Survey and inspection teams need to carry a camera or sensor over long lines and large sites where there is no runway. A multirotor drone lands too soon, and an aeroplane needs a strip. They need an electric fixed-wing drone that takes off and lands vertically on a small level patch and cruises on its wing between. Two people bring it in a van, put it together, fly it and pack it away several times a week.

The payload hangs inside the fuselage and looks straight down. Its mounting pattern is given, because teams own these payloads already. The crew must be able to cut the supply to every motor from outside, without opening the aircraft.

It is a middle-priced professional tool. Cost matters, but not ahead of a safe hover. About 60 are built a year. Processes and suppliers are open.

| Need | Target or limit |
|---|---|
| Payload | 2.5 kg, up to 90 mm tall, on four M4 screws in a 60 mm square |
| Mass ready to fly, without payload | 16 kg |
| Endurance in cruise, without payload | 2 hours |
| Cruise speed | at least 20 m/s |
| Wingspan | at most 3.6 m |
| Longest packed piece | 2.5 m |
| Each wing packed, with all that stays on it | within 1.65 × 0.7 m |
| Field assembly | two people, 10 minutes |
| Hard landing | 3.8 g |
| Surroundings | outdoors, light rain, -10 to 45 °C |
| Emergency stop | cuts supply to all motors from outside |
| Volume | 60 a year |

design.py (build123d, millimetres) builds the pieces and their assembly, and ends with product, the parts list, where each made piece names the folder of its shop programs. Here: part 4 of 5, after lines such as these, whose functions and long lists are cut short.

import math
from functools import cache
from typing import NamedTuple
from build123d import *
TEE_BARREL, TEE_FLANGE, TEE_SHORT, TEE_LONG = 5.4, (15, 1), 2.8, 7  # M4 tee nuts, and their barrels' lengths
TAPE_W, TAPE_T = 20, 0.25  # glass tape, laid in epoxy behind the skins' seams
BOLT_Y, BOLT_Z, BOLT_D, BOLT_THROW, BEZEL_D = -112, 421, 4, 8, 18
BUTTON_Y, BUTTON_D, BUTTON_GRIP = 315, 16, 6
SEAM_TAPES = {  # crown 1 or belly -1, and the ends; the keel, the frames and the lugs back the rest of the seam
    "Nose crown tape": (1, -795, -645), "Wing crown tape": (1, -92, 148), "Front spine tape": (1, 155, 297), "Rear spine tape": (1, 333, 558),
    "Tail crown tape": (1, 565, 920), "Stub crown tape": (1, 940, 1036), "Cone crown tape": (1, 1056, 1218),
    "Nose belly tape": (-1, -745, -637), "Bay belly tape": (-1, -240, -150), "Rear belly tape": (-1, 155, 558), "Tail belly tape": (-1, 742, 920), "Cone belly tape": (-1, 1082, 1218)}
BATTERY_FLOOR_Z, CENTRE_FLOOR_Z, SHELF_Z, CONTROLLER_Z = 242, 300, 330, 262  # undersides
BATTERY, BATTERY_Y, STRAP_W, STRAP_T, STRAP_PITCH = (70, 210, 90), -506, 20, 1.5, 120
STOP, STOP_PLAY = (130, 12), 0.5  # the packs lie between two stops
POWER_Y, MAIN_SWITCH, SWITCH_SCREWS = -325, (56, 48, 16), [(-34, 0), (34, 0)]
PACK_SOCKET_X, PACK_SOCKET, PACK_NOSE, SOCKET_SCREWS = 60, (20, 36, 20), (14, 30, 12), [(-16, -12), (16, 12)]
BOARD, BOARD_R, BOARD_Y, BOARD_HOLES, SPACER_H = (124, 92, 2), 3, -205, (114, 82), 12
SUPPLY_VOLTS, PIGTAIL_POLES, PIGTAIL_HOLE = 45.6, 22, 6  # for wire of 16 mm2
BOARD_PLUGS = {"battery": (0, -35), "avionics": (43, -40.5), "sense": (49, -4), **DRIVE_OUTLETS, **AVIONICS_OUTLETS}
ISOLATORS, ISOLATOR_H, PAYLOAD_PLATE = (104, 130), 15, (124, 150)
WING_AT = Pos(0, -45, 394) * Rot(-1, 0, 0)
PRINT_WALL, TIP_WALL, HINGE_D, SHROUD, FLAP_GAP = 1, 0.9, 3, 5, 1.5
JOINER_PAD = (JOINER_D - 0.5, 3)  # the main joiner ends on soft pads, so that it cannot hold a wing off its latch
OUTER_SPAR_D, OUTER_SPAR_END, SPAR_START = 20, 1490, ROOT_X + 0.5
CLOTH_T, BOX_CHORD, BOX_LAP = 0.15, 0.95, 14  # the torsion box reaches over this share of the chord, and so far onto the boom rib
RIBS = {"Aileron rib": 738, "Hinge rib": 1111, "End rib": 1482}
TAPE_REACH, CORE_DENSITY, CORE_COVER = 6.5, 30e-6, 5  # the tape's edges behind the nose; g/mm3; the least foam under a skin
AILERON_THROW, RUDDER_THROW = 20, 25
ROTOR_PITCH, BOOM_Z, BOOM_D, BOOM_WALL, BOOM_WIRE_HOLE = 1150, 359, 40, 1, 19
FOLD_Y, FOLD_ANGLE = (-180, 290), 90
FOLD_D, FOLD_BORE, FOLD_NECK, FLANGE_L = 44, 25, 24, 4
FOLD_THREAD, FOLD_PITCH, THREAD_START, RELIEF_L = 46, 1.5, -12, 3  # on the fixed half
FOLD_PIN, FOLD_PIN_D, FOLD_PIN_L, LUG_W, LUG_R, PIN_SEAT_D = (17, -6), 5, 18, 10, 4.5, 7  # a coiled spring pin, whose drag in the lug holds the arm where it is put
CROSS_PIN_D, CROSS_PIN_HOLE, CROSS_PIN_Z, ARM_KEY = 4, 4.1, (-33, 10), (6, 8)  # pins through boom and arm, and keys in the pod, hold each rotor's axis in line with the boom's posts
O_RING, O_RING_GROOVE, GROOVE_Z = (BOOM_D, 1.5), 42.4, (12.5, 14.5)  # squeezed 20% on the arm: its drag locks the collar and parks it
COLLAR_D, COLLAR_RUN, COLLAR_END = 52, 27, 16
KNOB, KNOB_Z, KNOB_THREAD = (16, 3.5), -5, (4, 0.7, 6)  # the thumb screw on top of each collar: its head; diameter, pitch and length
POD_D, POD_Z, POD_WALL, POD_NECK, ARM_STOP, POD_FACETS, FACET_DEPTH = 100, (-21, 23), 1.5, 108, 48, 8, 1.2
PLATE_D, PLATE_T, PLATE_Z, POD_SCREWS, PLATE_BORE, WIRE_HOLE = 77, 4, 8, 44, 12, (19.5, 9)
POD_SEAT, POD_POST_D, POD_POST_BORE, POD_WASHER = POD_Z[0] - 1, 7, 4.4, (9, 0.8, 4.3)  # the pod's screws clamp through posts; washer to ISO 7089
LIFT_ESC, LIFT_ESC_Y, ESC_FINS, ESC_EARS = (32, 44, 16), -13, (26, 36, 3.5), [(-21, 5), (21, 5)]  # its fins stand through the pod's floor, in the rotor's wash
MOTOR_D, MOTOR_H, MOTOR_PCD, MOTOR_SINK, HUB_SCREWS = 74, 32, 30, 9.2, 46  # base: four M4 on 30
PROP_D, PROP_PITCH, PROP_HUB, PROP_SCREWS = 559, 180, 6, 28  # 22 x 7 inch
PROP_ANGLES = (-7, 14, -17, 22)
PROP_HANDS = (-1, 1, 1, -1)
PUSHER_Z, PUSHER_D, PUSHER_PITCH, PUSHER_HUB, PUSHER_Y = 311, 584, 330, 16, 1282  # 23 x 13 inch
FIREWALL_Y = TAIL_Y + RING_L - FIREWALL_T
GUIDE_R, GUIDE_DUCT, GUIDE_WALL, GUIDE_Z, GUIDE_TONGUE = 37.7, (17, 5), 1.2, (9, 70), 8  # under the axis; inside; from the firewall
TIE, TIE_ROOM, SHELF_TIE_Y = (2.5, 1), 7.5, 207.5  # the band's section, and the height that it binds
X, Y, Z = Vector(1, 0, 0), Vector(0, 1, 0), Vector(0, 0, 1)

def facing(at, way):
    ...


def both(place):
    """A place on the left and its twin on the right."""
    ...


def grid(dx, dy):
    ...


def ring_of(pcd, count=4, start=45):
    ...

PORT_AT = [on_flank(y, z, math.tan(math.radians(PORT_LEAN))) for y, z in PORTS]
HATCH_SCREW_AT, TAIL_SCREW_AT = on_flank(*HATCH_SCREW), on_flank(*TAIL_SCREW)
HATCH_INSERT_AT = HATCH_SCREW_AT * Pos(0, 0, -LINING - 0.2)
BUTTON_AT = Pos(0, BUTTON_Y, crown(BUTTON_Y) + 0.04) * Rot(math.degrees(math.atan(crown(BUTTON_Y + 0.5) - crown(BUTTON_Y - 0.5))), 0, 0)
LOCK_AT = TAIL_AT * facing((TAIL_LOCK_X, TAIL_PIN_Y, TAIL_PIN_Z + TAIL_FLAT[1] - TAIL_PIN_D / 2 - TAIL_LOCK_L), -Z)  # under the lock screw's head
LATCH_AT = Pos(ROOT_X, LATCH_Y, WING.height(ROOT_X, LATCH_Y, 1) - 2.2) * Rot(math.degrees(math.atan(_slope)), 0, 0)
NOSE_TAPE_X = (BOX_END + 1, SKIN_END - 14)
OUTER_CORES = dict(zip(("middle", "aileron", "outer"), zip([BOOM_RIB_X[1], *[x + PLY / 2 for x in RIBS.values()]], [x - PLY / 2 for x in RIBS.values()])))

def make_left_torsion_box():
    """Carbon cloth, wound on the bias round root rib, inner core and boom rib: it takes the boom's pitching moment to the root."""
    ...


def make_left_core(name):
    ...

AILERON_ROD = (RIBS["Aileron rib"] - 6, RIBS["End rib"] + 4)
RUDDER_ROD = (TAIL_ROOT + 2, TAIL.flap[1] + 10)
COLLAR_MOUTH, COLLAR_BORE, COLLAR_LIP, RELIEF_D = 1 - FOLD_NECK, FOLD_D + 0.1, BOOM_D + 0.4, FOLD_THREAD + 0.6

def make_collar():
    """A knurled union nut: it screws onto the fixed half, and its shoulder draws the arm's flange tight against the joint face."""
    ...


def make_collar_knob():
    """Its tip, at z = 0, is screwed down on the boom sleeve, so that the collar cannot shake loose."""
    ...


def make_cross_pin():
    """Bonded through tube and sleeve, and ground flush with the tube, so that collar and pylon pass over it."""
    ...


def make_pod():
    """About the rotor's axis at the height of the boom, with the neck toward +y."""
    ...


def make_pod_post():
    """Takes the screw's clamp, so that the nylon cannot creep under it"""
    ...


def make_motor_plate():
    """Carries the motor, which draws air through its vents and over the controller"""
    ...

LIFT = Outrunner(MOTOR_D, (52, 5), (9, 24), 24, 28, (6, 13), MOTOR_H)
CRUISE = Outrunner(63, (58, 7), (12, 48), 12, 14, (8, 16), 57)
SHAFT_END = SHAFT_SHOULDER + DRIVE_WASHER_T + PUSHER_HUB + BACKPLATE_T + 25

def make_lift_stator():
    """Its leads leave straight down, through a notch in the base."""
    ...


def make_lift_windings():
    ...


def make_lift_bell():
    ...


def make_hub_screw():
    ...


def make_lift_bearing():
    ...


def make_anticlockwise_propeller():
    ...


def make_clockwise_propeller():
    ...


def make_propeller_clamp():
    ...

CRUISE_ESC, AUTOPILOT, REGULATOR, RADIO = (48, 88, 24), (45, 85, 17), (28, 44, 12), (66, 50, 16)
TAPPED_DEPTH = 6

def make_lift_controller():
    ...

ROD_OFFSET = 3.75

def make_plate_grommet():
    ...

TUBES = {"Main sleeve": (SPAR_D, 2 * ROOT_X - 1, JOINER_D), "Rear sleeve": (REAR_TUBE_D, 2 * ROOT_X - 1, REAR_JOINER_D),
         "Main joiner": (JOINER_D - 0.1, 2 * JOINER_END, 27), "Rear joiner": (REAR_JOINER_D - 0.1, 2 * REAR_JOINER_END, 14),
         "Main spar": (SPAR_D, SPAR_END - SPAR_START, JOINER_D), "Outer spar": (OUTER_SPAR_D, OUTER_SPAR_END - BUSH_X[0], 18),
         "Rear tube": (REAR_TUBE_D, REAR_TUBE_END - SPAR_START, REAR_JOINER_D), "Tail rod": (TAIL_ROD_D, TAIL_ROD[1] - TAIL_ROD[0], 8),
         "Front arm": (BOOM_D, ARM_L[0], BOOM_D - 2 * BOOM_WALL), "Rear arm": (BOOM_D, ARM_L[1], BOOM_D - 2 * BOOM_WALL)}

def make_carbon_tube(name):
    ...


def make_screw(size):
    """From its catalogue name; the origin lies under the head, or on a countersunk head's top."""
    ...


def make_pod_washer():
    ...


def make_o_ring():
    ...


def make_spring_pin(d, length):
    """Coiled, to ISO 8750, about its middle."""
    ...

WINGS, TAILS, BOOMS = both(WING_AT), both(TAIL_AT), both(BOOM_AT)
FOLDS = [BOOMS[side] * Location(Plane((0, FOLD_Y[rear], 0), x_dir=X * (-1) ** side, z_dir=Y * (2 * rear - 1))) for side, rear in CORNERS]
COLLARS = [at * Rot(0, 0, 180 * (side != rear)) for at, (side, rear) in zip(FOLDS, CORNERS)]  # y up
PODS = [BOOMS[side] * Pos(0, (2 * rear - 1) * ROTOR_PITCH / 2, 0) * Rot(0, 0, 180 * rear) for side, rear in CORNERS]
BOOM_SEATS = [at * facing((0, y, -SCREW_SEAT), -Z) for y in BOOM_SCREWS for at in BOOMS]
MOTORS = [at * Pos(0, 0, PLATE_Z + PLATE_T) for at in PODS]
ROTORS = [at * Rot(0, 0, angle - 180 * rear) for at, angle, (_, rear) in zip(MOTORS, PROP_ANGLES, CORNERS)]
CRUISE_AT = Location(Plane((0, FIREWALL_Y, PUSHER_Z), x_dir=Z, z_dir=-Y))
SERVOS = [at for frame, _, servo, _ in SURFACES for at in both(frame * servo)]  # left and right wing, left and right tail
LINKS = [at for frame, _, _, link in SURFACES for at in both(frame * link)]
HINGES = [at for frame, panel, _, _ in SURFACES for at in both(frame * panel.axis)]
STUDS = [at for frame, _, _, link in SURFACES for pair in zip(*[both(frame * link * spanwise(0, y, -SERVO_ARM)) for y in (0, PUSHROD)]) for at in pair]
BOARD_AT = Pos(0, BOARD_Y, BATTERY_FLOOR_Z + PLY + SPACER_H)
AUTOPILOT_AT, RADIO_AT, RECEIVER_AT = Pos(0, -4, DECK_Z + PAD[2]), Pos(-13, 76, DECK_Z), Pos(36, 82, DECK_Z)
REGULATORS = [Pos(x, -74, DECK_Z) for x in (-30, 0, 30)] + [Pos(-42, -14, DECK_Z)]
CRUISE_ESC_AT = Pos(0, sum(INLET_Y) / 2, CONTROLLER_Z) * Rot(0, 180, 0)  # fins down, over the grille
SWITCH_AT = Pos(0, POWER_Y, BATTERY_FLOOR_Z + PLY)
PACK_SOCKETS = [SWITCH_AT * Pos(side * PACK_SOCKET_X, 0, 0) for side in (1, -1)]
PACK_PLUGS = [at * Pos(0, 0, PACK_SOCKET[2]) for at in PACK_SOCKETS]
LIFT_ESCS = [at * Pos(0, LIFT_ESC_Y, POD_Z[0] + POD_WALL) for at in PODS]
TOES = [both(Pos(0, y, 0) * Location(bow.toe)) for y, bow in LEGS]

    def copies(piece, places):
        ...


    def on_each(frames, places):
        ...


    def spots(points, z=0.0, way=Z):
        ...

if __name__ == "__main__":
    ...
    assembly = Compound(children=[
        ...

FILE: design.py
        *copies(make_collar(), COLLARS),  # Lock collar
        *copies(make_collar_knob(), on_each(COLLARS, [facing((0, FOLD_D / 2, KNOB_Z), Y)])),  # Collar knob
        *copies(make_o_ring(), on_each(FOLDS, [Pos(0, 0, sum(GROOVE_Z) / 2)])),  # Collar O-ring
        *copies(make_spring_pin(FOLD_PIN_D, FOLD_PIN_L), on_each(FOLDS, [facing((FOLD_PIN[0], 0, FOLD_PIN[1]), Y)])),  # Fold pin
        *copies(make_cross_pin(), on_each(FOLDS, [Pos(0, 0, z) for z in CROSS_PIN_Z])),  # Cross pin
        *copies(make_carbon_tube("Front arm"), on_each(FOLDS[:2], [Pos(0, 0, FLANGE_L)])),  # Front arm
        *copies(make_carbon_tube("Rear arm"), on_each(FOLDS[2:], [Pos(0, 0, FLANGE_L)])),  # Rear arm
        *copies(make_pod(), PODS),  # Motor pod
        *copies(make_motor_plate(), on_each(PODS, [Pos(0, 0, PLATE_Z)])),  # Motor plate
        *copies(make_pod_post(), on_each(PODS, spots(grid(POD_SCREWS, POD_SCREWS), POD_SEAT))),  # Pod post
        *copies(make_pod_washer(), on_each(PODS, spots(grid(POD_SCREWS, POD_SCREWS), POD_SEAT, -Z))),  # Pod washer
        *copies(make_screw("ISO4762 M4x35"), on_each(PODS, spots(grid(POD_SCREWS, POD_SCREWS), POD_SEAT - POD_WASHER[1], -Z))),  # Pod screw, thread lock
        *copies(make_plate_grommet(), on_each(PODS, [Pos(0, WIRE_HOLE[0], PLATE_Z)])),  # Plate grommet
        *copies(make_lift_controller(), LIFT_ESCS),  # Lift controller
        *copies(make_screw("ISO7380 M3x6"), on_each(LIFT_ESCS, spots(ESC_EARS, -POD_WALL, -Z))),  # Controller screw, thread lock
        *copies(make_screw("ISO10642 M4x8"), on_each(PODS, spots(ring_of(MOTOR_PCD), PLATE_Z + 0.12, -Z))),  # Lift motor screw, thread lock
        *copies(make_lift_stator(), MOTORS),  # Lift motor stator
        *copies(make_lift_windings(), MOTORS),  # Lift motor windings
        *copies(make_lift_bearing(), on_each(MOTORS, [Pos(0, 0, z) for z in LIFT.seats])),  # Lift motor bearing
        *copies(make_lift_bell(), ROTORS),  # Lift motor rotor
        *copies(make_hub_screw(), on_each(ROTORS, [Pos(0, way * HUB_SCREWS / 2, MOTOR_H - 0.5) for way in (-1, 1)])),  # Lift motor hub screw
        *copies(make_anticlockwise_propeller(), [at * Pos(0, 0, MOTOR_H) for at, hand in zip(ROTORS, PROP_HANDS) if hand > 0]),  # Anticlockwise propeller
        *copies(make_clockwise_propeller(), [at * Pos(0, 0, MOTOR_H) for at, hand in zip(ROTORS, PROP_HANDS) if hand < 0]),  # Clockwise propeller
        *copies(make_propeller_clamp(), on_each(ROTORS, [Pos(0, 0, MOTOR_H + PROP_HUB)])),  # Propeller clamp
        *copies(make_screw("ISO4762 M4x12"), on_each(ROTORS, spots([(-PROP_SCREWS / 2, 0), (PROP_SCREWS / 2, 0)], MOTOR_H + PROP_HUB + 2))),  # Propeller screw, thread lock
    ])

    # ------------------------------------------------------------ pieces
    PAINT, DARK, CARBON, BLACK = "#8798a9 paint", "#26282c plastic", "#2b2d31 plastic", "black anodised"
    HANDS, CORES = ("Left", "Right"), ("inner", *OUTER_CORES)

    def handed(*names):
        return [f"{hand} {name}" for name in names for hand in HANDS]

    def made(material, finish, *names, **more):
        return {name: {"folder": name.lower().replace(" ", "_"), "material": material, "finish": finish, **more} for name in names}

    def bought(what, finish, grams, material=None, **more):
        return {"bought": what, "finish": finish, "grams": grams, **({"material": material} if material else {}), **more}

    def thread(d, pitch, start, end, male=False):
        return {"male": male, "d": d, "pitch": pitch, "from": list(start), "to": list(end)}

    def tapped(d, pitch, points, z0, z1):
        return [thread(d, pitch, (x, y, z0), (x, y, z1)) for x, y in points]

    def standard(size, *names):
        return {name: {"bought": size, **({"finish": "stainless steel"} if "INSERT" not in size else {})} for name in names}

    LIFT_MOTOR = "brushless outrunner motor 6215, 180 rpm/V, 12S, 2,400 W, sensorless"
    CRUISE_MOTOR = "brushless outrunner motor 6355, long shaft, 130 rpm/V, 12S, 2,600 W, with magnetic position sensor"
    PACK_CONNECTOR = "anti-spark battery connector, two poles, keyed, 180 A, 300 A for 10 s"
    SERVO = "waterproof wing servo 7.4 V, 1.5 N m, metal gears 300:1, magnetic encoder"
    LINKAGE, WING_LATCH, HATCH_LATCH = "M2.5 pushrod with ball links, 65 mm", "flush draw latch with keeper, 78 x 46", "spring bolt hatch latch, 4 mm"
    GLASS_TAPE, RESIN, TAPE_GRAMS = f"woven glass tape {TAPE_W} x {TAPE_T} in epoxy resin", "#c9d3b4 plastic", 1.7e-3 * TAPE_W * TAPE_T
    pieces = {
        **made("ABS", PAINT, *handed("fuselage side", "upper wing skin", "lower wing skin"), "Hatch"),
        **made("PA12", PAINT, *handed("root fairing", "wing tip", "inner aileron", "outer aileron", "tail root", "tail panel", "ruddervator", "servo cover", "pylon", "lock bezel"),
               "Tail tip", "Tail ring", "Motor pod", "Belly hatch", "Cooling grille", "Port cover", "Probe socket"),
        **made("PA12", "#4d5869 paint", "Dorsal blade"),
        **made("PA12", DARK, *handed("hatch lug", "boom rib", "root rib"), "Lead guide", "Hatch catch", "Button seat", "Front belly lug", "Rear belly lug", "Port frame", "Leg frame",
               "Front hatch rim", "Rear hatch rim", "Front grille lug", "Rear grille lug", "Front tail frame", "Rear tail frame", "Spar bush", "Servo frame", "Front foot", "Rear foot"),
        **made("plywood", "birch", *RIBS, "Rear spar", "Nose bulkhead", "Hatch bulkhead", "Wing bulkhead", "Tail bulkhead", "Battery floor",
               "Keel", "Centre floor", "Spar web", "Hatch sill", "Receiver shelf", "Controller shelf", "Payload plate", "Battery stop", "Avionics tray"),
        **made("acrylic", "clear", "Camera window"),
        **made("foam", "black foam", "Autopilot pad"),
        **made("aluminium 7075-T6", BLACK, "Front leg bow", "Rear leg bow"),
        **made("aluminium 6061-T6", BLACK, "Firewall", "Arm sleeve", "Boom post", "Pod post", "Tail pin"),
        **made("aluminium 6061-T6", BLACK, "Motor plate", threads=tapped(4, 0.7, grid(POD_SCREWS, POD_SCREWS), 0, PLATE_T)),
        **made("aluminium 6061-T6", BLACK, "Boom sleeve", threads=[thread(FOLD_THREAD, FOLD_PITCH, (0, 0, THREAD_START), (0, 0, -FOLD_NECK), True)]),
        **made("aluminium 6061-T6", BLACK, "Lock collar", threads=[thread(FOLD_THREAD, FOLD_PITCH, (0, 0, COLLAR_MOUTH), (0, 0, THREAD_START)),
                                                                   thread(*KNOB_THREAD[:2], (0, COLLAR_D / 2, KNOB_Z), (0, COLLAR_BORE / 2, KNOB_Z))]),
        **made("aluminium 6061-T6", PAINT, "Boom tube"),
        **made("FR4", "green", "Power board"),
        **{name: bought(f"carbon fibre tube {d:g} x {bore:g}, {length:g} long" + ", ground to size, ends chamfered" * ("joiner" in name) + ", drilled and notched" * ("arm" in name),
                        PAINT if "arm" in name else CARBON, round(1.55e-3 * math.pi / 4 * (d * d - bore * bore) * length), "carbon fibre") for name, (d, length, bore) in TUBES.items()},
        **{f"{name} hinge rod": bought(f"ground carbon fibre rod {HINGE_D}, {b - a:g} long", CARBON, round(1.55e-3 * math.pi / 4 * HINGE_D**2 * (b - a)), "carbon fibre")
           for name, (a, b) in (("Aileron", AILERON_ROD), ("Ruddervator", RUDDER_ROD))},
        **{f"{name} bush": bought("nylon plain bearing 3 x 4.5 x 3", "#55575b plastic", 0.05, "PA6") for name in ("Aileron", "Rib", "Ruddervator")},
        **{name: bought(GLASS_TAPE, RESIN, round(TAPE_GRAMS * (y1 - y0), 1), "glass fibre") for name, (_, y0, y1) in SEAM_TAPES.items()},
        **{name: bought(GLASS_TAPE, RESIN, round(TAPE_GRAMS * (NOSE_TAPE_X[1] - NOSE_TAPE_X[0])), "glass fibre") for name in handed("nose tape")},
        **{name: bought("woven carbon cloth 120 g/m2 in epoxy resin, cut on the bias", CARBON, round(1.5e-3 * CLOTH_T * make_left_torsion_box().area / 2), "carbon fibre") for name in handed("torsion box")},
        **{f"{hand} {name} core": bought("hot-wire-cut wing core, extruded polystyrene 30 kg/m3", "#e3d9a8 plastic", round(CORE_DENSITY * make_left_core(name).volume), "foam")
           for name in CORES for hand in HANDS},
        "Lift motor stator": bought(LIFT_MOTOR, BLACK, 135, "aluminium", threads=tapped(4, 0.7, ring_of(MOTOR_PCD), 0, LIFT.base[1])),
        "Lift motor windings": bought(LIFT_MOTOR, "copper", 75, "copper"),
        "Lift motor bearing": bought(LIFT_MOTOR, "steel", 3, "steel"),
        "Lift motor hub screw": bought(LIFT_MOTOR, "stainless steel", 0.5, "stainless steel"),
        "Lift motor rotor": bought(LIFT_MOTOR, BLACK, 115, "aluminium", threads=tapped(4, 0.7, [(-PROP_SCREWS / 2, 0), (PROP_SCREWS / 2, 0)], MOTOR_H, MOTOR_H - 4.5)),
        "Cruise motor stator": bought(CRUISE_MOTOR, BLACK, 215, "aluminium", threads=tapped(4, 0.7, ring_of(MOTOR_PCD), 0, CRUISE.base[1])),
        "Cruise motor windings": bought(CRUISE_MOTOR, "copper", 95, "copper"),
        "Cruise motor bearing": bought(CRUISE_MOTOR, "steel", 4, "steel"),
        "Cruise motor rotor": bought(CRUISE_MOTOR, BLACK, 165, "aluminium", threads=[thread(8, 1.25, (0, 0, -SHAFT_END), (0, 0, 28 - SHAFT_END), True)]),
        "Anticlockwise propeller": bought("carbon propeller 22 x 7 inch, CCW", "#77787c plastic", 48, "carbon fibre"),
        "Clockwise propeller": bought("carbon propeller 22 x 7 inch, CW", "#77787c plastic", 48, "carbon fibre"),
        "Pusher propeller": bought("carbon pusher propeller 23 x 13 inch", "#3c3e42 plastic", 85, "carbon fibre"),
        "Propeller clamp": bought("propeller cover plate, two M4 at 28", "aluminium", 2, "aluminium"),
        "Drive washer": bought("knurled propeller drive washer 8 x 30", "aluminium", 9, "aluminium"),
        "Spinner plate": bought("spinner backplate 48 mm", "#6b5d4c paint", 10, "aluminium"),
        "Spinner": bought("aluminium spinner 48 mm, M8", "#6b5d4c paint", 32, "aluminium", threads=[thread(8, 1.25, (0, 0, 14), (0, 0, 28))]),
        "Lift controller": bought("sealed brushless motor controller (ESC) 12S 60 A, opto-isolated input, finned aluminium case", BLACK, 66, "aluminium", threads=tapped(3, 0.5, ESC_EARS, 0, TAPPED_DEPTH)),
        "Cruise controller": bought("brushless motor controller (ESC) 12S 120 A, with current limit and propeller parking", BLACK, 125),
        "Servo": bought(SERVO, BLACK, 36),
        "Servo arm": bought(SERVO, "aluminium", 3, "aluminium"),
        "Pushrod": bought(LINKAGE, "stainless steel", 3, "stainless steel"),
        "Link stud": bought(LINKAGE, "nickel", 0.6, "brass", threads=[thread(2, 0.4, (0, 0, -4.5), (0, 0, 0), True)]),
        "Battery": bought("lithium-polymer battery pack 6S 22.8 V 27 Ah with protection board and thermistor", "#1f2f4a plastic", 2750),
        "Battery strap": bought("hook-and-loop strap 20 x 600", "black fabric", 11, "fabric"),
        "Pack socket": bought(PACK_CONNECTOR, "#c0281e plastic", 18),
        "Pack plug": bought(PACK_CONNECTOR, "#c0281e plastic", 16),
        "Main switch": bought("solid-state main switch 60 V 200 A, 400 A for 10 s, with pre-charge, short-circuit trip and an unswitched outlet fused at 10 A", BLACK, 80, "aluminium"),
        "Autopilot": bought("autopilot flight controller 5 V 3 W, two supply inlets, two IMUs and barometer", DARK, 75),
        **{f"{name} regulator": bought("step-down regulator 60 V to 5 V 3 A", DARK, 20) for name in ("Autopilot", "Backup")},
        "Servo regulator": bought("step-down regulator 60 V to 7.4 V 8 A", DARK, 24),
        "Payload regulator": bought("step-down regulator 60 V to 12 V 5 A", DARK, 24),
        "Data radio": bought("data link radio 12 to 60 V 5 W", "aluminium", 60),
        "Control receiver": bought("remote control receiver 5 V", DARK, 10),
        "Radio release": bought("radio stop receiver 12 to 60 V 0.5 W, fused at 1 A, with a normally closed relay that only a coded command opens, and hand unit with guarded key", DARK, 25),
        "Satellite receiver": bought("GNSS RTK receiver with compass 5 V", DARK, 32),
        "Airspeed sensor": bought("differential pressure airspeed sensor 5 V", DARK, 6),
        "Buzzer": bought("piezo buzzer 5 V", DARK, 4),
        "Antenna": bought("dipole antenna 1.4 GHz", DARK, 10),
        "Arming button": bought("sealed latching push button 16 mm, two poles, arming and stop", "stainless steel", 12, "stainless steel",
                                threads=[thread(BUTTON_D, 1, (0, 0, -24), (0, 0, 0), True)]),
        "Button nut": bought("hexagon panel nut M16 x 1", "nickel", 3, "brass", threads=tapped(BUTTON_D, 1, [(0, 0)], 0, 3)),
        **{f"{end} hatch seal": bought("self-adhesive EPDM foam tape 5 x 3", "black foam", 0.5, "foam") for end in ("Front", "Rear")},
        "Side hatch seal": bought("self-adhesive EPDM foam tape 5 x 3", "black foam", 0.5, "foam"),
        "Joiner pad": bought(f"self-adhesive EPDM foam disc {JOINER_PAD[0]} x {JOINER_PAD[1]}", "black foam", 0.3, "foam"),
        "Tail socket": bought("blind-mating socket 12 mm, keyed, three contacts, 5 A", DARK, 2),
        "Tail plug": bought("blind-mating plug 12 mm, keyed, three contacts, 5 A", DARK, 2),
        "Collar O-ring": {"bought": f"ORING {O_RING[0]}x{O_RING[1]}", "finish": "black rubber", "material": "rubber EPDM"},
        "Service socket": bought("sealed panel socket IP67, two 7-way", DARK, 5),
        "Pitot tube": bought("pitot-static tube 5 x 100", "stainless steel", 7, "stainless steel"),
        "Wing socket": bought("blind-mating socket 44 x 14, four 60 A and seven signal contacts", DARK, 14),
        "Wing plug": bought("blind-mating plug 44 x 14, four 60 A and seven signal contacts", DARK, 14),
        "Boom socket": bought("blind-mating right-angle socket 30 x 22, four 60 A and four signal contacts", DARK, 12),
        "Boom plug": bought("blind-mating plug 30 x 22, four 60 A and four signal contacts", DARK, 12),
        **{f"{name} nut": bought(f"round-base tee nut M4, barrel {barrel:g} long", "stainless steel", grams, "stainless steel", threads=tapped(4, 0.7, [(0, 0)], -barrel, TEE_FLANGE[1]))
           for name, barrel, grams in (("Leg", TEE_LONG, 1.9), ("Floor", TEE_SHORT, 1.5), ("Tray", TEE_SHORT, 1.5), ("Payload", TEE_SHORT, 1.5))},
        "Fold pin": bought(f"coiled spring pin ISO 8750, {FOLD_PIN_D} x {FOLD_PIN_L}", "stainless steel", 1.8, "stainless steel"),
        "Cross pin": bought(f"pultruded glass fibre rod {CROSS_PIN_D}, {BOOM_D} long", PAINT, 1, "glass fibre"),
        "Collar knob": bought(f"knurled aluminium thumb screw M{KNOB_THREAD[0]} x {KNOB_THREAD[2]}, nylon tip", BLACK, 2, "aluminium",
                              threads=[thread(*KNOB_THREAD[:2], (0, 0, 0), (0, 0, KNOB_THREAD[2]), True)]),
        "Cable tie": bought(f"nylon cable tie {TIE[0]} x 100", DARK, 0.2, "PA6"),
        "Wing latch base": bought(WING_LATCH, "#3a404b paint", 9, "aluminium"),
        "Wing latch lever": bought(WING_LATCH, "aluminium", 9, "aluminium"),
        "Hatch latch": bought(HATCH_LATCH, "aluminium", 10, "aluminium"),
        "Hatch bolt": bought(HATCH_LATCH, "stainless steel", 7, "stainless steel"),
        "Isolator": bought("fail-safe rubber isolator 15 x 15 with interlocked ends, M3 both ends", "black rubber", 5, threads=tapped(3, 0.5, [(0, 0)], 0, 5.6) + tapped(3, 0.5, [(0, 0)], ISOLATOR_H, ISOLATOR_H - 5.6)),
        "Boom grommet": bought("rubber cable grommet for a 19 mm hole", "black rubber", 1, "rubber EPDM"),
        "Plate grommet": bought("rubber cable grommet for a 9 mm hole", "black rubber", 0.3, "rubber EPDM"),
        "Board spacer": bought("hexagon spacer M3 x 12", "aluminium", 0.7, "aluminium", threads=tapped(3, 0.5, [(0, 0)], 0, SPACER_H)),
        **standard("TAPPING 2.2x6.5", "Port screw", "Tail frame screw", "Servo screw", "Cover screw"),
        **standard("ISO7380 M3x8", "Hatch screw, nylon patch", "Belly screw, nylon patch", "Board screw, thread lock", "Isolator screw, thread lock", "Firewall screw, thread lock",
                   "Guide screw, thread lock"), **standard("ISO7380 M3x6", "Controller screw, thread lock"),

        **standard("ISO7380 M4x8", "Cruise motor screw, thread lock", "Tray screw, thread lock", "Floor screw, thread lock"), **standard("ISO7380 M4x20", "Leg screw, thread lock"), **standard("ISO4762 M4x12", "Propeller screw, thread lock"),
        **standard("ISO10642 M3x8", "Latch screw, thread lock"), **standard("ISO10642 M4x8", "Lift motor screw, thread lock"),
        **standard("ISO4762 M4x35", "Pod screw, thread lock"), **standard("ISO4762 M4x16", "Tail lock screw, thread lock"), **standard("ISO4762 M5x60", "Boom screw, thread lock"),
        **standard("ISO4032 M2", "Link nut, thread lock"), **standard("ISO7040 M8", "Propeller nut"), **standard("ISO7089 M4", "Pod washer"), **standard("ISO7089 M5", "Boom washer"),
        **standard("INSERT M3x4", "Hatch insert", "Belly insert", "Firewall insert", "Guide insert", "Latch insert"), **standard("INSERT M4x8", "Tail lock insert"),
        **standard("INSERT M5x10", "Boom insert"),
    }

    # ------------------------------------------------------------ bodies and joints
    def n(name, *numbers):
        return [f"{name}-{k}" for k in numbers or [1]]

    def nth(name, k, each=1):
        """The copies that belong to the k-th side, corner or servo, counted from 0."""
        return n(name, *range(k * each + 1, (k + 1) * each + 1))

    def xyz(v):
        return [round(c, 4) for c in Vector(v)]

    def way(place, axis="z", sign=1):
        return xyz(getattr(Plane(place), axis + "_dir") * sign)

    def hinge(name, on, place, axis, **more):
        return {"name": name, "type": "hinge", "on": on, "moves": name, "at": xyz(place.position), "axis": way(place, axis), **more}

    CORNER_NAMES = ("front left", "front right", "rear left", "rear right")
    SURFACE_NAMES = ("left aileron", "right aileron", "left ruddervator", "right ruddervator")
    PROPELLERS = ("Clockwise propeller-1", "Anticlockwise propeller-1", "Anticlockwise propeller-2", "Clockwise propeller-2")
    ARMS = n("Front arm", 1, 2) + n("Rear arm", 1, 2)
    FLAPS = [n(f"{hand} inner aileron") + n(f"{hand} outer aileron") for hand in HANDS] + [n(f"{hand} ruddervator") for hand in HANDS]
    FLAP_BUSHES = [n("Aileron bush", k, k + 2, k + 4) for k in (1, 2)] + [n("Ruddervator bush", k, k + 2) for k in (1, 2)]
    COVERS = [f"{hand} servo cover-{k}" for k in (1, 2) for hand in HANDS]
    COLLAR_TURN = 360 * COLLAR_RUN / FOLD_PITCH

    # The arms fold for transport, toward the wing's tip, with each propeller turned along its arm.
    # The wing latches' levers lift, and the hatch bolt has its spring, inside these bought units
    bodies, joints, loops, stops, drives = {"frame": []}, [], [], [], []
    ON_ARM = {"Arm sleeve": 1, "Motor pod": 1, "Motor plate": 1, "Plate grommet": 1, "Pod post": 4, "Pod washer": 4, "Pod screw, thread lock": 4, "Lift controller": 1,
              "Controller screw, thread lock": 2, "Lift motor screw, thread lock": 4, "Lift motor stator": 1, "Lift motor windings": 1, "Lift motor bearing": 2}
    for k, corner in enumerate(CORNER_NAMES):
        arm, collar, rotor = f"{corner} arm", f"{corner} collar", f"{corner} rotor"
        bodies[arm] = [ARMS[k], *n("Cross pin", 2 * k + 2), *[c for name, each in ON_ARM.items() for c in nth(name, k, each)]]
        bodies[collar] = nth("Lock collar", k) + nth("Collar O-ring", k) + nth("Collar knob", k)
        bodies[rotor] = [PROPELLERS[k], *nth("Lift motor rotor", k), *nth("Lift motor hub screw", k, 2), *nth("Propeller clamp", k), *nth("Propeller screw, thread lock", k, 2)]
        joints += [hinge(arm, "frame", FOLDS[k] * Pos(FOLD_PIN[0], 0, FOLD_PIN[1]), "y", range=[0, FOLD_ANGLE], after={collar: COLLAR_TURN, rotor: 90 - PROP_ANGLES[k]},
                         holds_by=nth("Fold pin", k) + nth("Arm sleeve", k)),
                   hinge(collar, arm, FOLDS[k], "z", type="screw", pitch=FOLD_PITCH, range=[0, COLLAR_TURN], comes_out=True, holds_by=nth("Collar O-ring", k) + [ARMS[k]]),
                   hinge(rotor, arm, ROTORS[k], "z")]
        stops += [{"joint": joint, "at": at, "between": nth(name, k) + nth("Arm sleeve", k)}
                  for joint, at, name in ((arm, 0, "Boom sleeve"), (arm, FOLD_ANGLE, "Boom sleeve"), (collar, 0, "Lock collar"))]
        drives += [{"joint": rotor, "by": nth("Lift motor stator", k) + nth("Lift motor rotor", k), "rated": 1.9, "peak": 2.8, "speed": 6800 * 6}]
    bodies["pusher"] = [c for name in ("Cruise motor rotor", "Drive washer", "Pusher propeller", "Spinner plate", "Propeller nut", "Spinner") for c in n(name)]
    joints += [hinge("pusher", "frame", CRUISE_AT, "z")]
    drives += [{"joint": "pusher", "by": n("Cruise motor stator") + n("Cruise motor rotor"), "rated": 2, "peak": 3.5, "speed": 5400 * 6}]
    for k, surface in enumerate(SURFACE_NAMES):
        servo, pushrod, throw = f"{surface} servo", f"{surface} pushrod", (AILERON_THROW, RUDDER_THROW)[k // 2]
        bodies[surface] = FLAPS[k] + FLAP_BUSHES[k] + n("Link stud", 2 * k + 2) + n("Link nut, thread lock", 2 * k + 2)
        bodies[servo] = nth("Servo arm", k) + n("Link stud", 2 * k + 1) + n("Link nut, thread lock", 2 * k + 1)
        bodies[pushrod] = nth("Pushrod", k)
        joints += [hinge(surface, "frame", HINGES[k], "x", range=[-throw, throw]), hinge(servo, "frame", LINKS[k], "x"), hinge(pushrod, servo, STUDS[2 * k] * Pos(0, 0, ROD_OFFSET), "z")]
        loops += [{"between": [pushrod, surface], "at": xyz((STUDS[2 * k + 1] * Pos(0, 0, ROD_OFFSET)).position), "axis": way(STUDS[2 * k + 1])}]
        drives += [{"joint": surface, "by": nth("Servo", k) + nth("Servo arm", k), "rated": 0.8, "peak": 1.5, "speed": 400}]
    bodies["hatch bolt"] = n("Hatch bolt")
    joints += [hinge("hatch bolt", "frame", Pos(0, BOLT_Y, BOLT_Z), "y", type="slide", range=[0, BOLT_THROW], holds_by=n("Hatch latch") + n("Hatch bolt"))]
    stops += [{"joint": "hatch bolt", "at": at, "between": n("Hatch bolt") + n("Hatch latch")} for at in (0, BOLT_THROW)]
    for k, place in enumerate(PACK_PLUGS):
        plug, pair = f"{HANDS[k].lower()} pack plug", nth("Pack plug", k) + nth("Pack socket", k)
        bodies[plug] = pair[:1]
        joints += [hinge(plug, "frame", place, "z", type="slide", range=[0, PACK_NOSE[2] - 3], comes_out=True, holds_by=pair)]
        stops += [{"joint": plug, "at": 0, "between": pair}]

    # ------------------------------------------------------------ joins
    def join(how, firsts, seconds):
        return [[a, b, how] for a in firsts for b in seconds]

    def each_of(*names):
        return [f"{name}-1" for name in names]

    # "glue" is epoxy, but solvent cement between the fuselage's sides, and peelable foam or hook-and-loop tape under the avionics
    # "press" is also heat-set inserts, and grommets sprung into their holes; "tie" is the straps' hook-and-loop closure
    SIDES = each_of(*handed("fuselage side"))
    LUGS = ("Front belly lug", "Rear belly lug", "Front grille lug", "Rear grille lug")
    joins = [
        *join("glue", SIDES, each_of("Nose bulkhead", "Hatch bulkhead", "Wing bulkhead", "Tail bulkhead", "Leg frame", "Front tail frame", "Rear tail frame", "Tail ring",
                                     "Battery floor", "Centre floor", "Keel", "Front hatch rim", "Rear hatch rim", "Rear grille lug", "Dorsal blade", "Probe socket", "Button seat", *SEAM_TAPES)),
        *join("glue", SIDES[:1], SIDES[1:] + n("Port frame")), *join("glue", n("Port frame"), n("Service socket", 1, 2)),
        *join("glue", n("Battery floor"), each_of("Nose bulkhead", "Hatch bulkhead", "Leg frame", "Keel") + n("Battery stop", 1, 2)), *join("glue", n("Keel"), each_of("Nose bulkhead", "Leg frame")),
        *join("glue", n("Centre floor") + n("Spar web", 1, 2), each_of("Hatch bulkhead", "Wing bulkhead")),
        *join("glue", n("Spar web", 1, 2), each_of("Main sleeve", "Rear sleeve")), *join("glue", n("Rear sleeve"), n("Rear joiner")),
        *join("glue", n("Battery floor"), n("Floor nut", 1, 2, 3, 4, 5, 6) + n("Radio release")), *join("press", n("Lead guide"), n("Guide insert", 1, 2)),
        *[[*nth("Cable tie", k), *n(name), "tie"] for k, name in enumerate(("Lead guide", "Controller shelf"))],
        *join("glue", n("Hatch bulkhead"), each_of("Hatch latch", "Front belly lug") + n("Hatch sill", 1, 2)),
        *join("glue", n("Nose bulkhead"), n("Receiver shelf") + n("Hatch sill", 1, 2)),
        *join("glue", n("Tail bulkhead"), each_of("Controller shelf", "Front grille lug")), *join("glue", n("Wing bulkhead"), n("Receiver shelf", 2)),
        *join("glue", n("Controller shelf"), each_of("Front tail frame", "Cruise controller", "Buzzer")),
        *join("glue", n("Centre floor"), n("Tray nut", 1, 2, 3, 4)), *join("glue", n("Payload plate"), n("Payload nut", 1, 2, 3, 4)),
        *join("glue", n("Avionics tray"), each_of("Autopilot pad", "Autopilot regulator", "Servo regulator", "Payload regulator", "Backup regulator", "Data radio", "Control receiver")),
        *[[*each_of(a, b), "glue"] for a, b in (("Wing bulkhead", "Rear belly lug"), ("Hatch", "Hatch catch"), ("Dorsal blade", "Antenna"), ("Probe socket", "Pitot tube"),
                                                ("Autopilot pad", "Autopilot"), ("Receiver shelf", "Airspeed sensor"), ("Belly hatch", "Camera window"),
                                                ("Front hatch rim", "Front hatch seal"), ("Rear hatch rim", "Rear hatch seal"))],
        *join("tie", n("Battery strap", 1, 2), n("Battery", 1, 2) + n("Battery floor")),
        *join("glue", n("Leg frame"), n("Leg nut", 1, 2, 3, 4)), *join("glue", n("Rear tail frame"), n("Leg nut", 5, 6)),
        *join("press", n("Front tail frame"), n("Tail lock insert", 1, 2)), *join("press", n("Tail ring"), n("Firewall insert", 1, 2, 3, 4)),
        *[[*n(lug), *nth("Belly insert", k), "press"] for k, lug in enumerate(LUGS)],
    ]
    for k, hand in enumerate(HANDS):
        def own(*names):
            return each_of(*[f"{hand} {name}" for name in names])

        def mine(*names):
            return [f"{name}-{k + 1}" for name in names]

        joins += [
            *[[*mine(a, b), "glue"] for a, b in (("Receiver shelf", "Satellite receiver"), ("Hatch sill", "Side hatch seal"), ("Spar bush", "Joiner pad"), ("Aileron hinge rod", "End rib"))],
            *join("glue", own("hatch lug", "fuselage side"), mine("Hatch sill")), *join("press", own("hatch lug"), mine("Hatch insert")),
            *join("glue", own("root fairing"), own("fuselage side") + each_of("Main sleeve", "Rear sleeve") + mine("Wing socket")),
            *join("glue", n("Front leg bow"), mine("Front foot")), *join("glue", n("Rear leg bow"), mine("Rear foot")),
            *join("glue", own("upper wing skin", "lower wing skin"), mine(*RIBS, "Rear spar") + own("torsion box", "boom rib", "wing tip", "nose tape", *[f"{name} core" for name in OUTER_CORES])),
            *join("glue", own("lower wing skin"), own("upper wing skin") + mine("Servo frame")), [*own("lock bezel", "fuselage side"), "glue"],
            *join("glue", own("torsion box"), own("root rib", "inner core", "boom rib")), *join("glue", own("root rib"), mine("Main spar", "Rear tube", "Wing plug")),
            *join("glue", own("boom rib"), mine("Main spar", "Rear tube", "Rear spar", "Boom socket")),
            *join("glue", mine("Main spar", "Outer spar"), n("Spar bush", k + 1, k + 3)), *join("glue", mine("Rear spar"), mine(*RIBS)),
            *[[*mine(rib), *n("Rib bush", k + 1 + 2 * i), "glue"] for i, rib in enumerate(("Aileron rib", "Hinge rib"))], [*own("inner aileron", "outer aileron"), "glue"],
            *join("glue", own("inner aileron"), FLAP_BUSHES[k][:2]), *join("glue", own("outer aileron"), FLAP_BUSHES[k][2:]), *join("glue", own("ruddervator"), FLAP_BUSHES[k + 2]),
            *join("press", own("boom rib"), n("Boom insert", k + 1, k + 3)),
            *join("press", own("root fairing"), mine("Latch insert")), *join("press", own("root rib"), n("Latch insert", k + 3)),
            *join("glue", own("tail root"), own("fuselage side") + mine("Tail socket")), *join("glue", own("tail panel"), mine("Tail rod", "Tail pin", "Tail plug", "Tail tip", "Ruddervator hinge rod")),
            [*mine("Boom grommet", "Boom tube"), "press"], *join("glue", mine("Boom tube"), own("pylon") + n("Boom sleeve", k + 1, k + 3)),
            *join("glue", n("Boom post", k + 1, k + 3), own("pylon") + mine("Boom tube")), *join("glue", own("pylon"), mine("Boom plug")),
        ]
    for k, arm in enumerate(ARMS):
        joins += [*join("glue", [arm], nth("Arm sleeve", k) + nth("Motor pod", k)), *join("press", nth("Fold pin", k), nth("Boom sleeve", k)),
                  *[[pin, *nth(sleeve, k), "glue"] for pin, sleeve in zip(nth("Cross pin", k, 2), ("Boom sleeve", "Arm sleeve"))],
                  *join("glue", nth("Pod post", k, 4), nth("Motor pod", k)), *join("press", nth("Plate grommet", k), nth("Motor plate", k))]

    # ------------------------------------------------------------ order of assembly
    def put(names, source=None, travel=0):
        return {"put": names, **({"from": xyz(source), "travel": travel} if source is not None else {})}

    def group(name, *steps):
        return {"group": name, "steps": list(steps)}

    def one_by_one(names, source, travel):
        return [put([name], source, travel) for name in names]

    def count(name, total):
        return n(name, *range(1, total + 1))

    # Fuselage, wings, booms and tails each have a loom of their own, which ends in their blind-mating plugs and is pulled through its ducts before the plugs are bonded.
    # The wings' spars and ribs cure on the two joiners, the tail roots with their panels on, and the hinge bushes on their rod. The spinner goes on with thread lock. None of this is a step here
    order = [
        group("leg frame", put(n("Leg frame")), put(count("Leg nut", 4), Z, 60), put(n("Keel"), -Y, 50)),
        *[group(lug.lower(), put(n(lug)), put(nth("Belly insert", k), -Z, 12)) for k, lug in enumerate(LUGS)],
        *[group(f"{hand.lower()} hatch lug", put(n(f"{hand} hatch lug")), put(nth("Hatch insert", k), way(both(HATCH_INSERT_AT)[k]), 15)) for k, hand in enumerate(HANDS)],
        group("button", put(n("Button seat")), put(n("Arming button"), way(BUTTON_AT), 35), put(n("Button nut"), way(BUTTON_AT, sign=-1), 25)),
        group("nose bulkhead", put(n("Nose bulkhead")), put(n("Receiver shelf"), -Y, 20)),
        group("payload mount", put(n("Payload plate")), put(count("Payload nut", 4) + count("Isolator", 4), Z, 20), put(n("Isolator screw, thread lock", 5, 6, 7, 8), -Z, 15)),
        group("avionics", put(n("Avionics tray")), put(["@payload mount"], -Z, 20), put(count("Isolator screw, thread lock", 4), Z, 15),
              put(each_of("Autopilot pad", "Autopilot regulator", "Servo regulator", "Payload regulator", "Backup regulator", "Data radio", "Control receiver"), Z, 30), put(n("Autopilot"), Z, 30)),
        group("centre floor", put(n("Centre floor")), put(count("Tray nut", 4), Z, 10)),
        group("battery floor", put(n("Battery floor")), put(count("Board spacer", 4) + count("Battery stop", 2), Z, 20), put(count("Board screw, thread lock", 4) + count("Floor nut", 6), -Z, 100),
              put(n("Power board"), Z, 20), put(n("Board screw, thread lock", 5, 6, 7, 8), Z, 15), put(["@leg frame"], -Z, 20)),
        group("belly hatch", put(n("Belly hatch")), put(n("Camera window"), Z, 30)),
        group("rear bulkhead", put(n("Wing bulkhead")), put(["@rear belly lug"], -Y, 20), put(n("Receiver shelf", 2), Y, 20)),
        group("front tail frame", put(n("Front tail frame")), *[put(nth("Tail lock insert", k), way(at), 70) for k, at in enumerate(both(LOCK_AT))]),
        group("rear tail frame", put(n("Rear tail frame")), {"put": n("Leg nut", 5, 6), "path": [[0, 0, TEE_LONG + 1], [0, -40, 0]]}),
        group("tail bay", put(n("Tail bulkhead")), put(["@front grille lug"], Y, 20), put(n("Controller shelf"), Y, 20), put(n("Cruise controller"), -Z, 100), {"put": n("Buzzer"), "path": [[0, 0, -30], [110, 0, 0]]},
              put(["@front tail frame"], Y, 20)),
        group("left side", put(SIDES[:1]), put(n("Port frame"), -X, 130), *[put(nth("Service socket", k), way(at, sign=-1), 130) for k, at in enumerate(PORT_AT)]),
        group("blade", put(n("Dorsal blade")), put(n("Antenna"), -Z, 120)),
        group("probe", put(n("Probe socket")), put(n("Pitot tube"), -Y, 30)),
        group("tail ring", put(n("Tail ring")), put(count("Firewall insert", 4), Y, 15)),
        group("hatch", put(n("Hatch")), put(n("Hatch catch"), -Z, 120)),
        group("lead guide", put(n("Lead guide")), put(count("Guide insert", 2), Y, 15)),
        group("cruise drive", put(each_of("Cruise motor stator", "Cruise motor windings", "Cruise motor rotor") + n("Cruise motor bearing", 1, 2)), put(n("Firewall"), Y, 90),
              put(count("Cruise motor screw, thread lock", 4), Y, 90), put(["@lead guide"], -Z, 30), put(count("Guide screw, thread lock", 2), Y, 90), {"put": n("Cable tie"), "in_place": "wound"}),
        *[group(f"{name.lower()} leg", put(n(f"{name} leg bow")), *[put(nth(f"{name} foot", k), way(at), 30) for k, at in enumerate(toes)]) for name, toes in zip(("Front", "Rear"), TOES)],
    ]
    for k, surface in enumerate(SURFACE_NAMES):
        order += [group(f"{surface} servo", put([COVERS[k]]), put(nth("Servo", k) + nth("Servo arm", k), way(SERVOS[k]), 40), put(nth("Servo screw", k, 2), way(STUDS[2 * k]), 30))]

    def servo_steps(k):
        down, out = way(SERVOS[k], sign=-1), Vector(way(STUDS[2 * k]))
        return [put([f"@{SURFACE_NAMES[k]} servo"], down, 45), put(nth("Cover screw", k, 4), down, 30), put(nth("Pushrod", k) + nth("Link stud", k, 2), out, 12), put(nth("Link nut, thread lock", k, 2), -out, 10)]

    for k, hand in enumerate(HANDS):
        side, out, up, aft = hand.lower(), X * (-1) ** k, Plane(WING_AT).z_dir, Plane(WING_AT).y_dir
        hinge_out, tail_out = Vector(way(STUDS[2 * k])), Vector(way(STUDS[2 * k + 4]))
        order += [
            group(f"{side} fairing", put(n(f"{hand} root fairing")), put(n("Latch insert", k + 1), way(WING_AT * LATCH_AT), 20), put(n("Wing socket", k + 1), out, 25)),
            group(f"{side} tail root", put(n(f"{hand} tail root")), put(n("Tail socket", k + 1), tail_out, 20)),
            group(f"{side} boom rib", put(n(f"{hand} boom rib")), put(n("Boom insert", k + 1, k + 3) + n("Boom socket", k + 1), -Z, 30)),
            group(f"{side} root rib", put(n(f"{hand} root rib")), put(n("Latch insert", k + 3), way(WING_AT * LATCH_AT), 20)),
            group(f"{side} outer spar", put(n("Outer spar", k + 1)), *one_by_one(n("Spar bush", k + 3, k + 1) + n("Joiner pad", k + 1), -out, 120)),
            group(f"{side} lower skin", put(n(f"{hand} lower wing skin")), put(n("Servo frame", k + 1), up, 30)),
            group(f"{side} outer aileron", put(FLAPS[k][1:]), put(FLAP_BUSHES[k][2:], hinge_out, 10)),
            group(f"{side} aileron", put(FLAPS[k][:1]), put(FLAP_BUSHES[k][:1], -hinge_out, 10), put(FLAP_BUSHES[k][1:2], hinge_out, 10), put([f"@{side} outer aileron"], hinge_out, 15)),
            group(f"{side} ruddervator", put(FLAPS[k + 2]), put(FLAP_BUSHES[k + 2][:1], -tail_out, 10), put(FLAP_BUSHES[k + 2][1:], tail_out, 10)),
            group(f"{side} aileron rib", put(n("Aileron rib", k + 1)), put(n("Rib bush", k + 1), hinge_out, 10)),
            group(f"{side} rear spar", put(n("Hinge rib", k + 1)), put(n("Rib bush", k + 3), hinge_out, 10), put(n("Rear spar", k + 1), aft, 40)),
            group(f"{side} wing", put(n("Main spar", k + 1)), put([f"@{side} boom rib"], out, 130), put(n("Rear tube", k + 1), -out, 450),
                  put(n(f"{hand} inner core"), -out, 400), put([f"@{side} root rib"], -out, 55), {"put": n(f"{hand} torsion box"), "in_place": "wound"}, put([f"@{side} outer spar"], out, 120),
                  *[put([name], out, OUTER_SPAR_END - x + 20) for (core, ends), rib in zip(OUTER_CORES.items(), (f"@{side} aileron rib", f"@{side} rear spar", f"End rib-{k + 1}"))
                    for name, x in zip((f"{hand} {core} core-1", rib), ends)],
                  put(n(f"{hand} nose tape"), -aft, 30), put([f"@{side} lower skin"], -up, 45), put(n(f"{hand} upper wing skin"), up, 55), put(n("Wing plug", k + 1), -out, 25),
                  put([f"@{side} aileron"], aft, 170), put(n("Aileron hinge rod", k + 1), hinge_out, 820), put(n(f"{hand} wing tip"), out, 25), *servo_steps(k)),
            group(f"{side} tail", put(n(f"{hand} tail panel")), put(n("Tail rod", k + 1) + n("Tail pin", k + 1) + n("Tail plug", k + 1), -tail_out, 400), put([f"@{side} ruddervator"], Y, 90),
                  put(n("Ruddervator hinge rod", k + 1), tail_out, 400), put(n("Tail tip", k + 1), tail_out, 20), *servo_steps(k + 2)),
        ]
        top = Plane(BOOMS[k]).z_dir
        boom = [put(n("Boom tube", k + 1)), put(nth("Boom sleeve", k), -Y, 50), put(n("Cross pin", 2 * k + 1), top, 50), put(n(f"{hand} pylon"), Y, 440),
                put(nth("Boom sleeve", k + 2), Y, 50), put(n("Cross pin", 2 * k + 5), top, 50), put(n("Boom grommet", k + 1), Z, 70), put(n("Boom post", k + 1, k + 3), top, 70), put(n("Boom plug", k + 1), Z, 20)]
        for c in (k, k + 2):
            along, name = way(FOLDS[c]), CORNER_NAMES[c]
            order += [group(f"{name} plate", put(nth("Motor plate", c)), put(nth("Plate grommet", c), top, 10)),
                      group(f"{name} drive", put(nth("Lift motor stator", c) + nth("Lift motor windings", c) + nth("Lift motor bearing", c, 2) + nth("Lift motor rotor", c) + nth("Lift motor hub screw", c, 2)),
                            put([f"@{name} plate"], -top, 15), put(nth("Lift motor screw, thread lock", c, 4), -top, 15)),
                      group(f"{name} collar", put(nth("Lock collar", c)), put(nth("Collar O-ring", c), along, 10)),
                      group(f"{name} pod", put(nth("Motor pod", c)), put(nth("Pod post", c, 4), -top, 40), put(nth("Lift controller", c), top, 60), put(nth("Controller screw, thread lock", c, 2), -top, 15))]
            boom += [put(nth("Arm sleeve", c), along, 20), put(nth("Fold pin", c), top, 45), put([ARMS[c]], along, 50), put(n("Cross pin", 2 * c + 2), top, 50),
                     put([f"@{name} collar"], along, 400), put(nth("Collar knob", c), top, 15), put([f"@{name} pod"], along, 80), put([f"@{name} drive"], top, 40),
                     put(nth("Pod washer", c, 4), -top, 10), put(nth("Pod screw, thread lock", c, 4), -top, 50)]
        order += [group(f"{side} boom", *boom)]
    order += [
        put(n("Hatch bulkhead")), put(each_of("Hatch latch", "Hatch bolt"), Y, 45), put(["@front belly lug"], Y, 20), put(["@centre floor"], Y, 60), put(n("Spar web", 1, 2), Y, 310),
        put(["@rear bulkhead"], Y, 50), put(["@battery floor"], -Y, 40), put(["@nose bulkhead"], -Y, 20), put(n("Hatch sill"), X, 50), put(n("Hatch sill", 2), -X, 50),
        put(["@left hatch lug"], Z, 110), put(["@right hatch lug"], Z, 110), put(count("Side hatch seal", 2), Z, 110), put(SIDES[1:], -X, 130), put(["@tail bay"], X, 130), put(["@rear tail frame"], X, 130),
        put(["@tail ring"], X, 130), put(["@button"], X, 130), put(["@rear grille lug"], X, 130), put(each_of(*SEAM_TAPES), X, 130), put(["@left side"], X, 130),
        *[{"put": n(f"{end} hatch rim"), "path": [[0, dy, 0], [0, 0, 120]]} for end, dy in (("Front", 25), ("Rear", -25))],
        *[put(nth("Tail frame screw", k), way(at), 80) for k, at in enumerate(both(TAIL_SCREW_AT))],
        put(n("Main sleeve") + n("Rear sleeve"), X, 290), put(["@left fairing"], X, 140), put(["@right fairing"], -X, 140),
        put(each_of("Front hatch seal", "Rear hatch seal"), Z, 110), put(["@blade"], Z, 30), put(["@probe"], -Z, 110), put(n("Left lock bezel"), X, 30), put(n("Right lock bezel"), -X, 30),
        put(n("Main switch"), Z, 200), put(n("Radio release"), Z, 200), *[put(nth("Pack socket", k) + nth("Pack plug", k), Z, 200) for k in (0, 1)], put(count("Floor screw, thread lock", 6), Z, 200),
        *[step for k, at in enumerate(PORT_AT) for step in (put(nth("Port cover", k), way(at), 20), put(nth("Port screw", k, 2), way(at), 20))],
        {"put": n("Satellite receiver"), "path": [[0, 0, 8], [0, 150, 0], [0, 0, 120]]}, {"put": n("Airspeed sensor"), "path": [[0, 0, -12], [0, 150, 0], [0, 0, 150]]},
        {"put": n("Satellite receiver", 2), "path": [[0, 0, 8], [0, -130, 0], [0, 0, -200]]}, put(["@avionics"], -Z, 200), put(count("Tray screw, thread lock", 4), -Z, 160),
        put(["@front leg"], -Z, 30), put(["@rear leg"], -Z, 80), put(count("Leg screw, thread lock", 6), -Z, 30),
        put(["@cruise drive"], Y, 100), put(count("Firewall screw, thread lock", 4), Y, 90), {"put": n("Cable tie", 2), "in_place": "wound"},
        put(["@belly hatch"], -Z, 50), put(n("Cooling grille"), -Z, 50), put(count("Belly screw, nylon patch", 4), -Z, 50),
        put(each_of("Main joiner", "Rear joiner"), X, 770),
    ]
    for k, side in enumerate(("left", "right")):
        latch_up, under = way(WING_AT * LATCH_AT), way(BOOM_SEATS[k])
        order += [put([f"@{side} tail root"], way(STUDS[2 * k + 4]), 60), put([f"@{side} tail"], way(STUDS[2 * k + 4]), 130), put(nth("Tail lock screw, thread lock", k), way(both(LOCK_AT)[k]), 90),
                  put([f"@{side} wing"], X * (-1) ** k, 460), put(nth("Wing latch base", k, 2) + nth("Wing latch lever", k), latch_up, 20), put(n("Latch screw, thread lock", k + 1, k + 3), latch_up, 20),
                  put([f"@{side} boom"], -Z, 80), put(n("Boom washer", k + 1, k + 3), under, 20), put(n("Boom screw, thread lock", k + 1, k + 3), under, 70)]
    order += [*[{"put": [name], "path": [[0, 0, STOP[1] + 1], [0, 45, 0], [0, 0, 200]]} for name in n("Battery", 1, 2)], {"put": n("Battery strap", 1, 2), "in_place": "wound"},
              {**put(["@hatch"], Z, 130), "aside": {"Hatch bolt-1": [0, BOLT_THROW, 0]}},
              *[put(nth("Hatch screw, nylon patch", k), way(at), 30) for k, at in enumerate(both(HATCH_SCREW_AT))],
              *[put(names, way(at), 20) for k, at in enumerate(ROTORS) for names in ([PROPELLERS[k]], nth("Propeller clamp", k), nth("Propeller screw, thread lock", k, 2))],
              *one_by_one(each_of("Drive washer", "Pusher propeller", "Spinner plate", "Propeller nut", "Spinner"), Y, 60)]

    # ------------------------------------------------------------ cables
    # Supply rails
    #   45.6 V, 92 A in hover, 140 A in the transition, 254 A for seconds with all five drives at their limits: two packs in series, each on its own plug, the main switch, the power board and its shunt; 16 mm2
    #   45.6 V, 23 A each in hover and 50 A at most: a pair of 4 mm2 from a 60 A fuse on the board through wing plug, wing, boom plug and fold to each lift controller
    #   45.6 V, 12 A in cruise and 50 A at most: a pair of 6 mm2 from a 60 A fuse on the board to the cruise controller
    #   45.6 V, 4.6 A, not switched: from the main switch's fused outlet to the board, through a shunt of its own, and through a fuse each to the four regulators and the data radio
    #   45.6 V, 0.01 A, not switched: from the same outlet to the radio release, in one lead with the line that holds the switch on
    #   5 V, 3 A: autopilot regulator to the autopilot, which feeds both satellite receivers, airspeed sensor, control receiver and buzzer
    #   5 V, 3 A: backup regulator to the autopilot's second inlet, which takes over if the first fails
    #   7.4 V, 8 A: servo regulator to the autopilot's output rail, which is apart from its own supply, and with each signal, through the wing and tail plugs, to the four servos
    #   12 V, 5 A: payload regulator to the payload plate
    # Each motor has three leads to its own controller, which limits it to 50 A. Each of the five controllers has a throttle lead from the autopilot.
    # A throttle lead is a twisted pair, signal and its own return. A boom's plug carries two such pairs; a wing's plug carries those and the servo's three wires.
    # The board adds the currents of both shunts into one signal, so the autopilot counts all that leaves the packs.
    # The cruise motor's position sensor has a lead to its controller, which parks the pusher level before a landing.
    # One pole of the arming button holds the main switch on, through the radio release's closed contact, so that either takes the supply off all five controllers, whatever the autopilot does; the button's other pole tells the autopilot.
    # The hatch is opened and shut, and the packs are changed, with that button out. The remote control's own stop cuts only the throttles.
    # Only the front satellite receiver's compass is used; the rear one gives heading by its position.
    # The leads' own plugs, at the board, the controllers, the motors and the avionics, are left out, and so are the loops that let the tray down and the leads' mass of about 0.8 kg
    RED, NEGATIVE, SIGNAL = "red rubber", "black rubber", "grey rubber"
    POLES, MAIN_D, CRUISE_D, LIFT_D = ((1, RED), (-1, NEGATIVE)), 9, 5, 4

    def cable(d, finish, *points):
        """Straight runs with rounded corners. Points are places on the frame, or (body, place)."""
        held = [(p[0], Vector(p[1])) if isinstance(p, tuple) and isinstance(p[0], str) else ("frame", Vector(p)) for p in points]
        legs = [b[1] - a[1] for a, b in zip(held, held[1:])]
        turns = [0, *[math.tan(math.radians(a.get_angle(b)) / 2) + 0.01 for a, b in zip(legs, legs[1:])], 0]
        radii = [0.97 * leg.length / (a + b) for leg, a, b in zip(legs, turns, turns[1:])] if legs[1:] else []
        through = [(*held[0], legs[0])]
        for k, (body, corner) in enumerate(held[1:-1]):
            reach = min(*radii[k:k + 2], 4 * d / min(2 * turns[k + 1], 1)) * turns[k + 1]
            through += [(body, corner - legs[k].normalized() * reach, legs[k]), (body, corner + legs[k + 1].normalized() * reach, legs[k + 1])]
        return {"d": d, "finish": finish, "through": [[body, xyz(p), xyz(w.normalized())] for body, p, w in (*through, (*held[-1], legs[-1]))]}

    def at(place, *p):
        return (place * Pos(*p)).position

    def outlet(name, dx=0.0, dz=0.0):
        return at(BOARD_AT, BOARD_PLUGS[name][0] + dx, BOARD_PLUGS[name][1], BOARD[2] + dz)

    def arch(d, finish, start, end, top):
        """A lead that rises from one unit's top and comes down on another's."""
        return cable(d, finish, start, Vector(*tuple(start)[:2], top), Vector(*tuple(end)[:2], top), end)

    back, pilot_z, switch_top = BATTERY_Y + BATTERY[1] / 2, AUTOPILOT_AT.position.Z + AUTOPILOT[2], MAIN_SWITCH[2]
    link, riser = PACK_SOCKET[1] / 2, PACK_SOCKET[1] / 2 + 3.2 * MAIN_D
    cables = [cable(MAIN_D, RED, *[at(PACK_SOCKETS[k], 0, -y, 7) for k, y in ((0, link), (0, riser), (1, riser), (1, link))]),
              arch(MAIN_D, RED, at(SWITCH_AT, -12, 12, switch_top), outlet("battery", PIGTAIL_POLES / 2), 292)]
    for k, (finish, end) in enumerate(((RED, at(SWITCH_AT, 14, -12, switch_top)), (NEGATIVE, outlet("battery", -PIGTAIL_POLES / 2)))):
        cables += [cable(MAIN_D, finish, *[at(PACK_SOCKETS[k], 0, y, z) for y, z in ((link, 10), (riser, 10), (riser, 67))], (end.X, end.Y, 312), end)]
        for e, colour in POLES:
            top = at(PACK_PLUGS[k], 0, e * 9, PACK_SOCKET[2])
            cables += [cable(MAIN_D, colour, (top.X - (-1) ** k * 6 * (e + 1), back, 321 + 6 * e), (top.X, top.Y, 321 + 6 * e), (f"{HANDS[k].lower()} pack plug", top))]
    for e, finish in POLES:
        lane = 3 * e
        cables += [arch(2.2, finish, at(SWITCH_AT, 24 - e * 1.5, 4, switch_top), outlet("avionics", -e * 2.5), 276),
                   cable(CRUISE_D, finish, outlet("cruise", e * 3.6), outlet("cruise", e * 3.6, 29 + lane), (-30, -146, 268 + lane), (-88, -124, 268 + lane), (-88, 120, 268 + lane),
                         (-56, 200, 262 + lane), (-18, 470, 248 + lane), (e * 12, 570, 246), at(CRUISE_ESC_AT, -e * 12, -CRUISE_ESC[1] / 2, 14))]
        for k, name in enumerate(("autopilot", "servo", "payload")):
            inlet = at(REGULATORS[k], e * 6, -REGULATOR[1] / 2 + 3, 6)
            cables += [cable(2.2, finish, outlet(name, e * 2.5), outlet(name, e * 2.5, 62 - 3 * k), (inlet.X, -146, 320), (inlet.X, -118, inlet.Z + 1), inlet)]
        inlet = at(REGULATORS[3], e * 2.5, -14, REGULATOR[2])
        cables += [cable(2.2, finish, outlet("backup", e * 2.5), outlet("backup", e * 2.5, 72), (-44 + e * 1.2, -146, 334), inlet + Z * 22, inlet)]
        inlet = at(RADIO_AT, -26, e * 2, RADIO[2])
        cables += [cable(2.2, finish, outlet("radio", e * 2.5), outlet("radio", e * 2.5, 53), (-52 + e * 1.2, -146, 326), (-48 + e * 1.2, 30, 330), inlet + Z * 14, inlet)]
    duct_z, shelf_z = PUSHER_Z - GUIDE_R, CONTROLLER_Z + TIE_ROOM - 2
    for k, (d, finish) in enumerate([(3, SIGNAL)] + [(4, NEGATIVE)] * 3):
        dx = 4.2 * (k - 1.5)
        cables += [cable(d, finish, at(CRUISE_ESC_AT, -2 * dx, CRUISE_ESC[1] / 2, 12), (1.5 * dx, 716, 250), (dx, 750, shelf_z), (dx, 795, shelf_z), (dx + 13, 890, duct_z), (dx + 13, 1075, duct_z),
                         (dx, 1150, duct_z), (dx, FIREWALL_Y - 5.2, duct_z), (dx, FIREWALL_Y - 2.3, PUSHER_Z - math.sqrt(CRUISE.base[0] ** 2 / 4 - dx * dx)))]
